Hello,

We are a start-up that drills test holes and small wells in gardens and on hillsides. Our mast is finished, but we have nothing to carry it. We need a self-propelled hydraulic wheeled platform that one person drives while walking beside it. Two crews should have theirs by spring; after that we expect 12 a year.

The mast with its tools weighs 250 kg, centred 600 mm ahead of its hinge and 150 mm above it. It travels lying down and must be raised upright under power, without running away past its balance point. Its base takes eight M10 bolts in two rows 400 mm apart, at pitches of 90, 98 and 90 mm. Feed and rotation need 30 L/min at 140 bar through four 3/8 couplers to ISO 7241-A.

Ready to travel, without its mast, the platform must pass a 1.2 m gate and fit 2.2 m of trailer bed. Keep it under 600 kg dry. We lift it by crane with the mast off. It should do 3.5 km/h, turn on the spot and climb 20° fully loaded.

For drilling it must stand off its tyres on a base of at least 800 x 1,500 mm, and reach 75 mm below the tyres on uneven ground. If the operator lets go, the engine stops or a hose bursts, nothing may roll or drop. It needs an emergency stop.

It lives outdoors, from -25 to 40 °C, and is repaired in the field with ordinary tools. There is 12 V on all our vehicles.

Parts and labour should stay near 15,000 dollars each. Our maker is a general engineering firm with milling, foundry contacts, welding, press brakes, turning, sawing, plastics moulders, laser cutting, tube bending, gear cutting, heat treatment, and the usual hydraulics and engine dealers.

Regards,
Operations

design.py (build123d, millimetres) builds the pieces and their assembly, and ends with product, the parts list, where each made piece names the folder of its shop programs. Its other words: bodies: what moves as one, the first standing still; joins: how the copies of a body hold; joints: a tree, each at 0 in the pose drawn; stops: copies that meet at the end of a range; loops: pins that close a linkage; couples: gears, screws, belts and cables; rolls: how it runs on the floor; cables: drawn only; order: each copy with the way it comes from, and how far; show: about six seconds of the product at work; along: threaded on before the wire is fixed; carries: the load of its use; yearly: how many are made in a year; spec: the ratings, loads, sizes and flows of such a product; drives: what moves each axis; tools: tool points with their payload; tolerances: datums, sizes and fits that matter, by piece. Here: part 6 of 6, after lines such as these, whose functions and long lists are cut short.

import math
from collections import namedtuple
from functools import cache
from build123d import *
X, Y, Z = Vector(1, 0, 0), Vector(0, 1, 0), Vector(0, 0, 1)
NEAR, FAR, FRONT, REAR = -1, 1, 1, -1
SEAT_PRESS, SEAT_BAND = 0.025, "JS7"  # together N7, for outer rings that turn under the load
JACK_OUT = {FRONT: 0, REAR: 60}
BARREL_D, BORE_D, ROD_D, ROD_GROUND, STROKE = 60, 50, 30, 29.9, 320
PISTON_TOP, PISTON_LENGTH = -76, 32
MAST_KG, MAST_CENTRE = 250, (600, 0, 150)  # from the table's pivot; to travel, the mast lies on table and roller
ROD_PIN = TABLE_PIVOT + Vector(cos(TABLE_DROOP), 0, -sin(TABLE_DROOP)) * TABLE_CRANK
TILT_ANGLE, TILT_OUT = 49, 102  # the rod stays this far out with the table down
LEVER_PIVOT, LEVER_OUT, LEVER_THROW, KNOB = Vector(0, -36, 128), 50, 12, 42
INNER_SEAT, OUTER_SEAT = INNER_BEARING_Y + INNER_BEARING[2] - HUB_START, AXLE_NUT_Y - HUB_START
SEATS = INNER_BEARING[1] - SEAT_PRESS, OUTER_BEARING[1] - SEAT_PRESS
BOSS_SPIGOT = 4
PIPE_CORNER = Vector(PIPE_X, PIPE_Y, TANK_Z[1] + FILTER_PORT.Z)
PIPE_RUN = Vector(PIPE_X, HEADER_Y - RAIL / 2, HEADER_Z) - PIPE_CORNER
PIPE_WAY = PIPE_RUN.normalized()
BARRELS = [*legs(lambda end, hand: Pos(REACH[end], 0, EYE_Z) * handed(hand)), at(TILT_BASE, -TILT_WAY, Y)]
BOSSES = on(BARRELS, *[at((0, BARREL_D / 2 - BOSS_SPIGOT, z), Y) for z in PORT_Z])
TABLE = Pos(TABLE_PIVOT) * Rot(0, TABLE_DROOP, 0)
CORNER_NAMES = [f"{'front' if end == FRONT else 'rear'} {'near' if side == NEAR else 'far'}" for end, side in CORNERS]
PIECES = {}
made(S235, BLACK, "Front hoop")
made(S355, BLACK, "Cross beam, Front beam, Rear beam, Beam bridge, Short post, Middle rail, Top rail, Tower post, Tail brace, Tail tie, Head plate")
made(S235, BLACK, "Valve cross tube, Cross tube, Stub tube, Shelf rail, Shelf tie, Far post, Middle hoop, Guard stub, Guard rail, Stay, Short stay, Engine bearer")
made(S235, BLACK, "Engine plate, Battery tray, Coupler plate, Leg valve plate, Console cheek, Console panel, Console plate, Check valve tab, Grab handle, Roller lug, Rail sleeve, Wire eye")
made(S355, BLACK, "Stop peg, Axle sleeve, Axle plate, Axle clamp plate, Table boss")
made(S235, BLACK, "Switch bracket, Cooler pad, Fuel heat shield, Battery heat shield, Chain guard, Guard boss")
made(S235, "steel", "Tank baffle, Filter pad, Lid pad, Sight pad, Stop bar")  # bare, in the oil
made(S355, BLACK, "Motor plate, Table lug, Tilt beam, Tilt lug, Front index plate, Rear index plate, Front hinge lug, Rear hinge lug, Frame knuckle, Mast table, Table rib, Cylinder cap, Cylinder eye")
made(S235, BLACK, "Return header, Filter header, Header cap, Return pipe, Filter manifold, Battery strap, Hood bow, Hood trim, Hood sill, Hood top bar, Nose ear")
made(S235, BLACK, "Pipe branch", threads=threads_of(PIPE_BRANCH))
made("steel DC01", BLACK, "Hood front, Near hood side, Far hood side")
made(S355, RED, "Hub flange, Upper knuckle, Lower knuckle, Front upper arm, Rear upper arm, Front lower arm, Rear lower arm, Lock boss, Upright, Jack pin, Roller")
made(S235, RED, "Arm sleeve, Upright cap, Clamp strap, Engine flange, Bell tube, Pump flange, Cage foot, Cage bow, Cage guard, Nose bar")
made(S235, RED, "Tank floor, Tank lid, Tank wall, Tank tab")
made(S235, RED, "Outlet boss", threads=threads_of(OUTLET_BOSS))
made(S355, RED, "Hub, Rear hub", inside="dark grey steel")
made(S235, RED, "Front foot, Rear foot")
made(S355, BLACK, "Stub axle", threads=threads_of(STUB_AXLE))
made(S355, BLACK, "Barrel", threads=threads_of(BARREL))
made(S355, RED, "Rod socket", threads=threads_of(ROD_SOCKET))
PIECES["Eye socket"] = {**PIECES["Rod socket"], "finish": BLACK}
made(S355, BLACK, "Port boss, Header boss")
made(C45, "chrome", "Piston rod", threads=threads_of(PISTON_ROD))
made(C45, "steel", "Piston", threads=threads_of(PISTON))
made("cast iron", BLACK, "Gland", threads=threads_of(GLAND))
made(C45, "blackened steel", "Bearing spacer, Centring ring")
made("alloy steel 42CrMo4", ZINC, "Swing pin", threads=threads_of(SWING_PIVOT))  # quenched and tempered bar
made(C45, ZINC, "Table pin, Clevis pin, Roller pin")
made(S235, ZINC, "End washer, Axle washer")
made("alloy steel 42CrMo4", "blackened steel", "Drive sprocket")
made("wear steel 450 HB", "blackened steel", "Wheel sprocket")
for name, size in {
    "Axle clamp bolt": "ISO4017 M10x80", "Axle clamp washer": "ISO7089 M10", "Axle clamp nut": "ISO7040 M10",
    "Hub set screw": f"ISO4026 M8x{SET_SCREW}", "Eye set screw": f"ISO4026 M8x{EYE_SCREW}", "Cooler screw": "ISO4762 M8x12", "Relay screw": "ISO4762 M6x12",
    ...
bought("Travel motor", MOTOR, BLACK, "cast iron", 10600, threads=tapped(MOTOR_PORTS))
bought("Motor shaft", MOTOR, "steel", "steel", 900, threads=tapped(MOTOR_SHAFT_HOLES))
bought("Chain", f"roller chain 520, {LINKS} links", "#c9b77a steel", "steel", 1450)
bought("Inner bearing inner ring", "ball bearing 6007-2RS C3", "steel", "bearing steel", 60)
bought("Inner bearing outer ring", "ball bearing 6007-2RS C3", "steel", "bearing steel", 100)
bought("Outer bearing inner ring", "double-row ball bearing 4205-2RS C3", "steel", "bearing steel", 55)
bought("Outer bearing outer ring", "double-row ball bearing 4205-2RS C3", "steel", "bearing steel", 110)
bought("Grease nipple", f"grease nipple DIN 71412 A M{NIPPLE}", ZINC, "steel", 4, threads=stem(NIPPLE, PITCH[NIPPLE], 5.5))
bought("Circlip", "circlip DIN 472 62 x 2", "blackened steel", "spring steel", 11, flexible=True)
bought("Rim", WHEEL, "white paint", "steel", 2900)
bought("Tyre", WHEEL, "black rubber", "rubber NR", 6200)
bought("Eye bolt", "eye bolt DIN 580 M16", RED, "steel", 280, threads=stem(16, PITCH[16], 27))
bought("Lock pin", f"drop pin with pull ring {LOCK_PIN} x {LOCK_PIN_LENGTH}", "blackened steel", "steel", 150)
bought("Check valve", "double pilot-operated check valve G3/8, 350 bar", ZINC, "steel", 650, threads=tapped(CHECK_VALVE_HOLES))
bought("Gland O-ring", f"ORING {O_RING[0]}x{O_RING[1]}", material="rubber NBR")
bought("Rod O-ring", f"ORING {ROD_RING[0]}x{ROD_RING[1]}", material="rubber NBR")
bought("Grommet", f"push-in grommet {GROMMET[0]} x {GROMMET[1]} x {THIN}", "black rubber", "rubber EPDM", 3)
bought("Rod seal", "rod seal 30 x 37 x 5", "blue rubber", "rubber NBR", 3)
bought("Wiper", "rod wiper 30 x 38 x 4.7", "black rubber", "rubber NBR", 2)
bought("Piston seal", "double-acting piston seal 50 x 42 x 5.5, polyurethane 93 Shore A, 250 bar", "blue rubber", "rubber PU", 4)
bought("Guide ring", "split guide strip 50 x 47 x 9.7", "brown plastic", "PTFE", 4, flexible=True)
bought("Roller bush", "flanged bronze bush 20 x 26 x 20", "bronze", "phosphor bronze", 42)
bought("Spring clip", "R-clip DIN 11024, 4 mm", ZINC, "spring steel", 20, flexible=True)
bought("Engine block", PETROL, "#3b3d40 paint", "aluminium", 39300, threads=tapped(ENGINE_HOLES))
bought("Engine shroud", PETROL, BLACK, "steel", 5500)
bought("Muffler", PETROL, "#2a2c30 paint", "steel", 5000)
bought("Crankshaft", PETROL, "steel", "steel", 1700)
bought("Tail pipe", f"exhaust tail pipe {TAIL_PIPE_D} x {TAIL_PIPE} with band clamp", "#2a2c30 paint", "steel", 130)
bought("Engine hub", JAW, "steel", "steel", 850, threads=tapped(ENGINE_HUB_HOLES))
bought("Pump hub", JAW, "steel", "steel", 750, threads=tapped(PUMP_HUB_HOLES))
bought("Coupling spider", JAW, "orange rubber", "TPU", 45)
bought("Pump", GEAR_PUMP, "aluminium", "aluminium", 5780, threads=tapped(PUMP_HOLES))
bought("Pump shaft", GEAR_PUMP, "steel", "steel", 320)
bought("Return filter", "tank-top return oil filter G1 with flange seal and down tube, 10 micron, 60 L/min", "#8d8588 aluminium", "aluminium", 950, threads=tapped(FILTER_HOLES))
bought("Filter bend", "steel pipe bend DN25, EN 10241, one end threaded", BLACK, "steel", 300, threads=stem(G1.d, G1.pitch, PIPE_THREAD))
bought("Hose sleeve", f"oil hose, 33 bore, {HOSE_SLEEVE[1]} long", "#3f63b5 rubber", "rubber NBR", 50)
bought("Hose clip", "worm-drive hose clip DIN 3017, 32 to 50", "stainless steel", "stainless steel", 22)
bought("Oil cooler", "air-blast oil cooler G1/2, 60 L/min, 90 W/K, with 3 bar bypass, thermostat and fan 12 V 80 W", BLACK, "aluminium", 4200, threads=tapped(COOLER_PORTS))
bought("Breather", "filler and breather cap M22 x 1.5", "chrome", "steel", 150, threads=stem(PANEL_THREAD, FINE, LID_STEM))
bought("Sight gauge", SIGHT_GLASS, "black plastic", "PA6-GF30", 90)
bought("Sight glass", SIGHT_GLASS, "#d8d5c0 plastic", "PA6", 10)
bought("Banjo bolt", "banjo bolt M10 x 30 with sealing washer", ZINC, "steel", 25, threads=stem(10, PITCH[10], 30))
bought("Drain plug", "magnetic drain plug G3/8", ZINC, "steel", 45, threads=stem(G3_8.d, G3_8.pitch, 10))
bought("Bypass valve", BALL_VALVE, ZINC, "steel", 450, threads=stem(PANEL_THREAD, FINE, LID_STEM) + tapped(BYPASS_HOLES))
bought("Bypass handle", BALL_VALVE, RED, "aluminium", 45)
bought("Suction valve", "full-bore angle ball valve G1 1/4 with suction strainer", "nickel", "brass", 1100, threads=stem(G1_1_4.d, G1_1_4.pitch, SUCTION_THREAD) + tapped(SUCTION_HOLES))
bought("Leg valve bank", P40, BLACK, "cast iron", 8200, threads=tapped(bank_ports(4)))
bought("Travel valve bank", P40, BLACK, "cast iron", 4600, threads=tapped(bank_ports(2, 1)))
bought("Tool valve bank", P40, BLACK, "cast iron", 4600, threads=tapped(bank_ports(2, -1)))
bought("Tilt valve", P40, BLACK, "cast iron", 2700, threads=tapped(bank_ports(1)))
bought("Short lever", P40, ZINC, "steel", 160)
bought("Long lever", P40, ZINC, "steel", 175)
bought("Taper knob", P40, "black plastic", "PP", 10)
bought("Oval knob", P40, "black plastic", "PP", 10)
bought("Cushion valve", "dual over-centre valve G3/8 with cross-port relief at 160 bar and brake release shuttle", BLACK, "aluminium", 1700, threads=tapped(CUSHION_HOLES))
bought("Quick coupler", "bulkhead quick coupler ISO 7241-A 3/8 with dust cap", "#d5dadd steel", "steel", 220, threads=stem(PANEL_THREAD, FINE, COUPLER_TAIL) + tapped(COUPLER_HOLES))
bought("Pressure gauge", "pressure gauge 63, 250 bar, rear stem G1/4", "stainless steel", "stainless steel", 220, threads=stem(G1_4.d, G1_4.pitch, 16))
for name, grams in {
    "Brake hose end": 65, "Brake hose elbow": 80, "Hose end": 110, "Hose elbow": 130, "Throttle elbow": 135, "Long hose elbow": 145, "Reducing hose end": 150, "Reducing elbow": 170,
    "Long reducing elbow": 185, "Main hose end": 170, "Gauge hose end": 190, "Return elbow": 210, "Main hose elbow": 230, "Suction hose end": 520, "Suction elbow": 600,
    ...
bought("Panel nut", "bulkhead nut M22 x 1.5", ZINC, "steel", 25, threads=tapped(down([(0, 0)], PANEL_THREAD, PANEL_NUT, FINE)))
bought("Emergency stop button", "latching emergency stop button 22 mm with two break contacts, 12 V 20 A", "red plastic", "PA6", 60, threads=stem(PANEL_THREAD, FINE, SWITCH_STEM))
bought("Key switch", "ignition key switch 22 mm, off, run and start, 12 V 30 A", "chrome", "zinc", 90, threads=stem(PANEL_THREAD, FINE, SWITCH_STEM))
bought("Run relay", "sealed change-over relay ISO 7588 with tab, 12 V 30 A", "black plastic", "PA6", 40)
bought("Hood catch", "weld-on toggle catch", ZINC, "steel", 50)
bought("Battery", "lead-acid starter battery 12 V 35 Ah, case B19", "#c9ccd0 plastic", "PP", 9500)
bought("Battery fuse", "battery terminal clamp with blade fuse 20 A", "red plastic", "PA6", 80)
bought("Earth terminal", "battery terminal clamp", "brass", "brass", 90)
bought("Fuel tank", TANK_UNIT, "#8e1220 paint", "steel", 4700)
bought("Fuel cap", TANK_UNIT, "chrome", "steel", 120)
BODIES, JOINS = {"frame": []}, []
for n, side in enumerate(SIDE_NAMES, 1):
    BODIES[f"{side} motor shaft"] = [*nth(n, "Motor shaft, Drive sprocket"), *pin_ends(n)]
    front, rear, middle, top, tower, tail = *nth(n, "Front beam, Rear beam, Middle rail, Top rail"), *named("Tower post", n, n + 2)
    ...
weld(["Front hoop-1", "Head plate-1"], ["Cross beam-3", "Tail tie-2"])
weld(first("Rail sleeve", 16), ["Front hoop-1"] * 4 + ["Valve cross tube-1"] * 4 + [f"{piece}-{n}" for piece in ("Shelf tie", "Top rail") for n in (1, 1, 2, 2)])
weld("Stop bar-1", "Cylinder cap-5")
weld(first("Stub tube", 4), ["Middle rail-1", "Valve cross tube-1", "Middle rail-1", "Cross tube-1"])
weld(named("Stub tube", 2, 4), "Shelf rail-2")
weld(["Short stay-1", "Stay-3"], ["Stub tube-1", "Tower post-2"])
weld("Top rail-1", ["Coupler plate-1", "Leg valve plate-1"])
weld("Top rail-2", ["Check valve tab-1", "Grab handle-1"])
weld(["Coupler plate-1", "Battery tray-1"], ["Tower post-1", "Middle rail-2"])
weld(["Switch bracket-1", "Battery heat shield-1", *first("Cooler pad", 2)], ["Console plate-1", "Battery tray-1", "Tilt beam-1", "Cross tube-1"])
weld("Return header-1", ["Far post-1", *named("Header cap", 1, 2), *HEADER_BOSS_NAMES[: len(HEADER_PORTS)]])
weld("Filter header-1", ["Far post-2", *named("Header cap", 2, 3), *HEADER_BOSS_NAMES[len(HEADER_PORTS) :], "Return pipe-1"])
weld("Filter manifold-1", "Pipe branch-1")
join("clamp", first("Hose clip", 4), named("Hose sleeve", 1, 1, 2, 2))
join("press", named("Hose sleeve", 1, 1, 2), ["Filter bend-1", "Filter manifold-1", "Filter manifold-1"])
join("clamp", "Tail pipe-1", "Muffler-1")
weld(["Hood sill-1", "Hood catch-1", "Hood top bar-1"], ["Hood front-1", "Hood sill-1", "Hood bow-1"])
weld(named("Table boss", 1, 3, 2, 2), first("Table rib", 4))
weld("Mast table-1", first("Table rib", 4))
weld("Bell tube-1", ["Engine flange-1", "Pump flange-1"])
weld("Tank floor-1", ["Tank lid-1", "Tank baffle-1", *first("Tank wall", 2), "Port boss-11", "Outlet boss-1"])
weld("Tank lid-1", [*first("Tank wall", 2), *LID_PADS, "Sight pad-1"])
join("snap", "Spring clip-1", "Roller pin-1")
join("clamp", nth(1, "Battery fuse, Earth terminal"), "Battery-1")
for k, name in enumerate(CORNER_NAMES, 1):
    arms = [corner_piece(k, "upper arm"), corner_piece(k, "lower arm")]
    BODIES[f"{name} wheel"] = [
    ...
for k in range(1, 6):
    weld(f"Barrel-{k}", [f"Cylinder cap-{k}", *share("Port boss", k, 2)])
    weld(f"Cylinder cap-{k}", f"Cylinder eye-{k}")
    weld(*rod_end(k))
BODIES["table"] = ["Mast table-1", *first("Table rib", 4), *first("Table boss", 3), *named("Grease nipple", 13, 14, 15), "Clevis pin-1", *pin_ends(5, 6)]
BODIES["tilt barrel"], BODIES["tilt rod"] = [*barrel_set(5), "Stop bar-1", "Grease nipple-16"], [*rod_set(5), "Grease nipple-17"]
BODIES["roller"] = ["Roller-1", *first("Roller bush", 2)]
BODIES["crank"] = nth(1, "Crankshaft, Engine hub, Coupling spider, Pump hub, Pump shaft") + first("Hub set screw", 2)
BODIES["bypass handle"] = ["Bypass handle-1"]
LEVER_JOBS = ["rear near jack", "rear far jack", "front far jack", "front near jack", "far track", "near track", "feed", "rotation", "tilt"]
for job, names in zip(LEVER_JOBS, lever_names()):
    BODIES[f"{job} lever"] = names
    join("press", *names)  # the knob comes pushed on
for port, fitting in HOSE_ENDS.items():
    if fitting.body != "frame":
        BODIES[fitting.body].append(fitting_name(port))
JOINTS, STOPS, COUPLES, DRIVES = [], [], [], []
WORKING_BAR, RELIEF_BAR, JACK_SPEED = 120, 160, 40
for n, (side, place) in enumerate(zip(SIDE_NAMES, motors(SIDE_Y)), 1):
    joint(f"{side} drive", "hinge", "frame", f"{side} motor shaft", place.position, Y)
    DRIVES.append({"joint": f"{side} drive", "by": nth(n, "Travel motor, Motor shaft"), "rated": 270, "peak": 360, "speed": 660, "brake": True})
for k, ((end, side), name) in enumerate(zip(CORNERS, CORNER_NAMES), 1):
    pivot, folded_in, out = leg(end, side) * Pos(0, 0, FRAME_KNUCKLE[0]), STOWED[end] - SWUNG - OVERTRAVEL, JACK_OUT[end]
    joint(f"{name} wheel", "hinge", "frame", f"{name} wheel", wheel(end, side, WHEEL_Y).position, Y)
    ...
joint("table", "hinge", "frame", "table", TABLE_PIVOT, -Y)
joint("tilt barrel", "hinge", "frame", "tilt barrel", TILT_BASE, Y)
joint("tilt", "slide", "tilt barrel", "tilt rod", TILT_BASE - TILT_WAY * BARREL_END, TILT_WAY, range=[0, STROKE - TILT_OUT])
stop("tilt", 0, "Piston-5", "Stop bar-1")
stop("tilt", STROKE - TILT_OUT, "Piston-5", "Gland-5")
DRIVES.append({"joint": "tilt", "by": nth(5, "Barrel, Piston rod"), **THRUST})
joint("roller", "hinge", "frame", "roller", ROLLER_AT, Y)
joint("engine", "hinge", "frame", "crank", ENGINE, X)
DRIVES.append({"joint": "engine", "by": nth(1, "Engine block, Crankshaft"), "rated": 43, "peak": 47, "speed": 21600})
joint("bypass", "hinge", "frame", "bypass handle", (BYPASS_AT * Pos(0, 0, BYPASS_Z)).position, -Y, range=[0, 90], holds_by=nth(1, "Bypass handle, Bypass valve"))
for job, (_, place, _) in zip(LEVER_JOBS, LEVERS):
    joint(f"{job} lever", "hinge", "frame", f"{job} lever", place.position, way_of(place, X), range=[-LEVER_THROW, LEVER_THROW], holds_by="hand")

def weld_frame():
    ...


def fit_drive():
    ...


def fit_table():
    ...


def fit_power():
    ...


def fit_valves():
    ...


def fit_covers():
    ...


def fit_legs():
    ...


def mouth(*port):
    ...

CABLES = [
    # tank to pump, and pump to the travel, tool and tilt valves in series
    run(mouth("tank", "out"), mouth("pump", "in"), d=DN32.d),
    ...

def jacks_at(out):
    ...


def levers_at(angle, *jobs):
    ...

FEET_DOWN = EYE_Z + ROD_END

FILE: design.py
product = {
    "name": "Self-propelled hydraulic wheeled platform",
    "yearly": 12,
    "pieces": PIECES,
    "bodies": BODIES,
    "joins": JOINS,
    "joints": JOINTS,
    "stops": STOPS,
    "loops": [{"between": ["tilt rod", "table"], "at": list(ROD_PIN), "axis": list(Y)}],
    "couples": COUPLES,
    "drives": DRIVES,
    "rolls": {"along": list(X), "wheels": [[f"{name} wheel", f"Tyre-{k}"] for k, name in enumerate(CORNER_NAMES, 1)], "driven_by": "front near wheel"},
    "tools": [{"on": "Mast table-1", "at": list((TABLE * Pos(MAST_CENTRE)).position), "payload_kg": MAST_KG}],
    "carries": [{"on": ["Mast table-1"], "newtons": 2450}, {"on": ["Roller-1"], "newtons": 1100}],
    "tolerances": {name: {"features": [{"at": [d / 2, 0, z - 5], "size": SEAT_BAND} for d, z in zip(SEATS, (INNER_SEAT, OUTER_SEAT))]} for name in ("Hub", "Rear hub")},
    "cables": CABLES,
    "order": [*weld_frame(), *fit_drive(), *fit_table(), *fit_power(), *fit_valves(), *fit_covers(), *fit_legs()],
    "show": [
        {"move": {**levers_at(LEVER_THROW, *LEVER_JOBS[4:6]), "engine": 360}, "seconds": 0.3},
        {"move": {"near drive": 450, "far drive": 450, "engine": 2160}, "seconds": 1.6},
        {"move": {**levers_at(0, *LEVER_JOBS[4:6]), **levers_at(LEVER_THROW, *LEVER_JOBS[:4]), "engine": 2520}, "seconds": 0.3},
        {"move": {**jacks_at(FEET_DOWN), "engine": 4320}, "seconds": 1.5},
        {"move": {**levers_at(0, *LEVER_JOBS[:4]), **levers_at(LEVER_THROW, "tilt"), "engine": 4680}, "seconds": 0.3},
        {"move": {"tilt": STROKE - TILT_OUT, "engine": 6840}, "seconds": 1.8},
        {"move": {**levers_at(0, "tilt"), "engine": 7200}, "seconds": 0.3},
    ],
    "spec": {
        "grams": 476000, "volts": 12, "use": "vehicle, outdoor", "celsius": [-25, 40], "rpm": 3600,
        "loads": [{"in": f"Barrel-{k}", "bar": RELIEF_BAR} for k in range(1, 6)],
        "flows": [
            {"of": "oil", "bar": RELIEF_BAR, "in": list((BOSSES[4] * Pos(0, 0, BOSS_SPIGOT + 4)).position), "out": list((BARRELS[2] * Pos(0, 0, PISTON_TOP - JACK_OUT[REAR] / 2)).position), "bore": 6},
            {"of": "oil", "bar": 0.2, "in": list(PIPE_CORNER + PIPE_RUN - PIPE_WAY * 20), "out": list(mouth("tank", "out")[1] - X * 5), "bore": 24},
        ],
    },
}
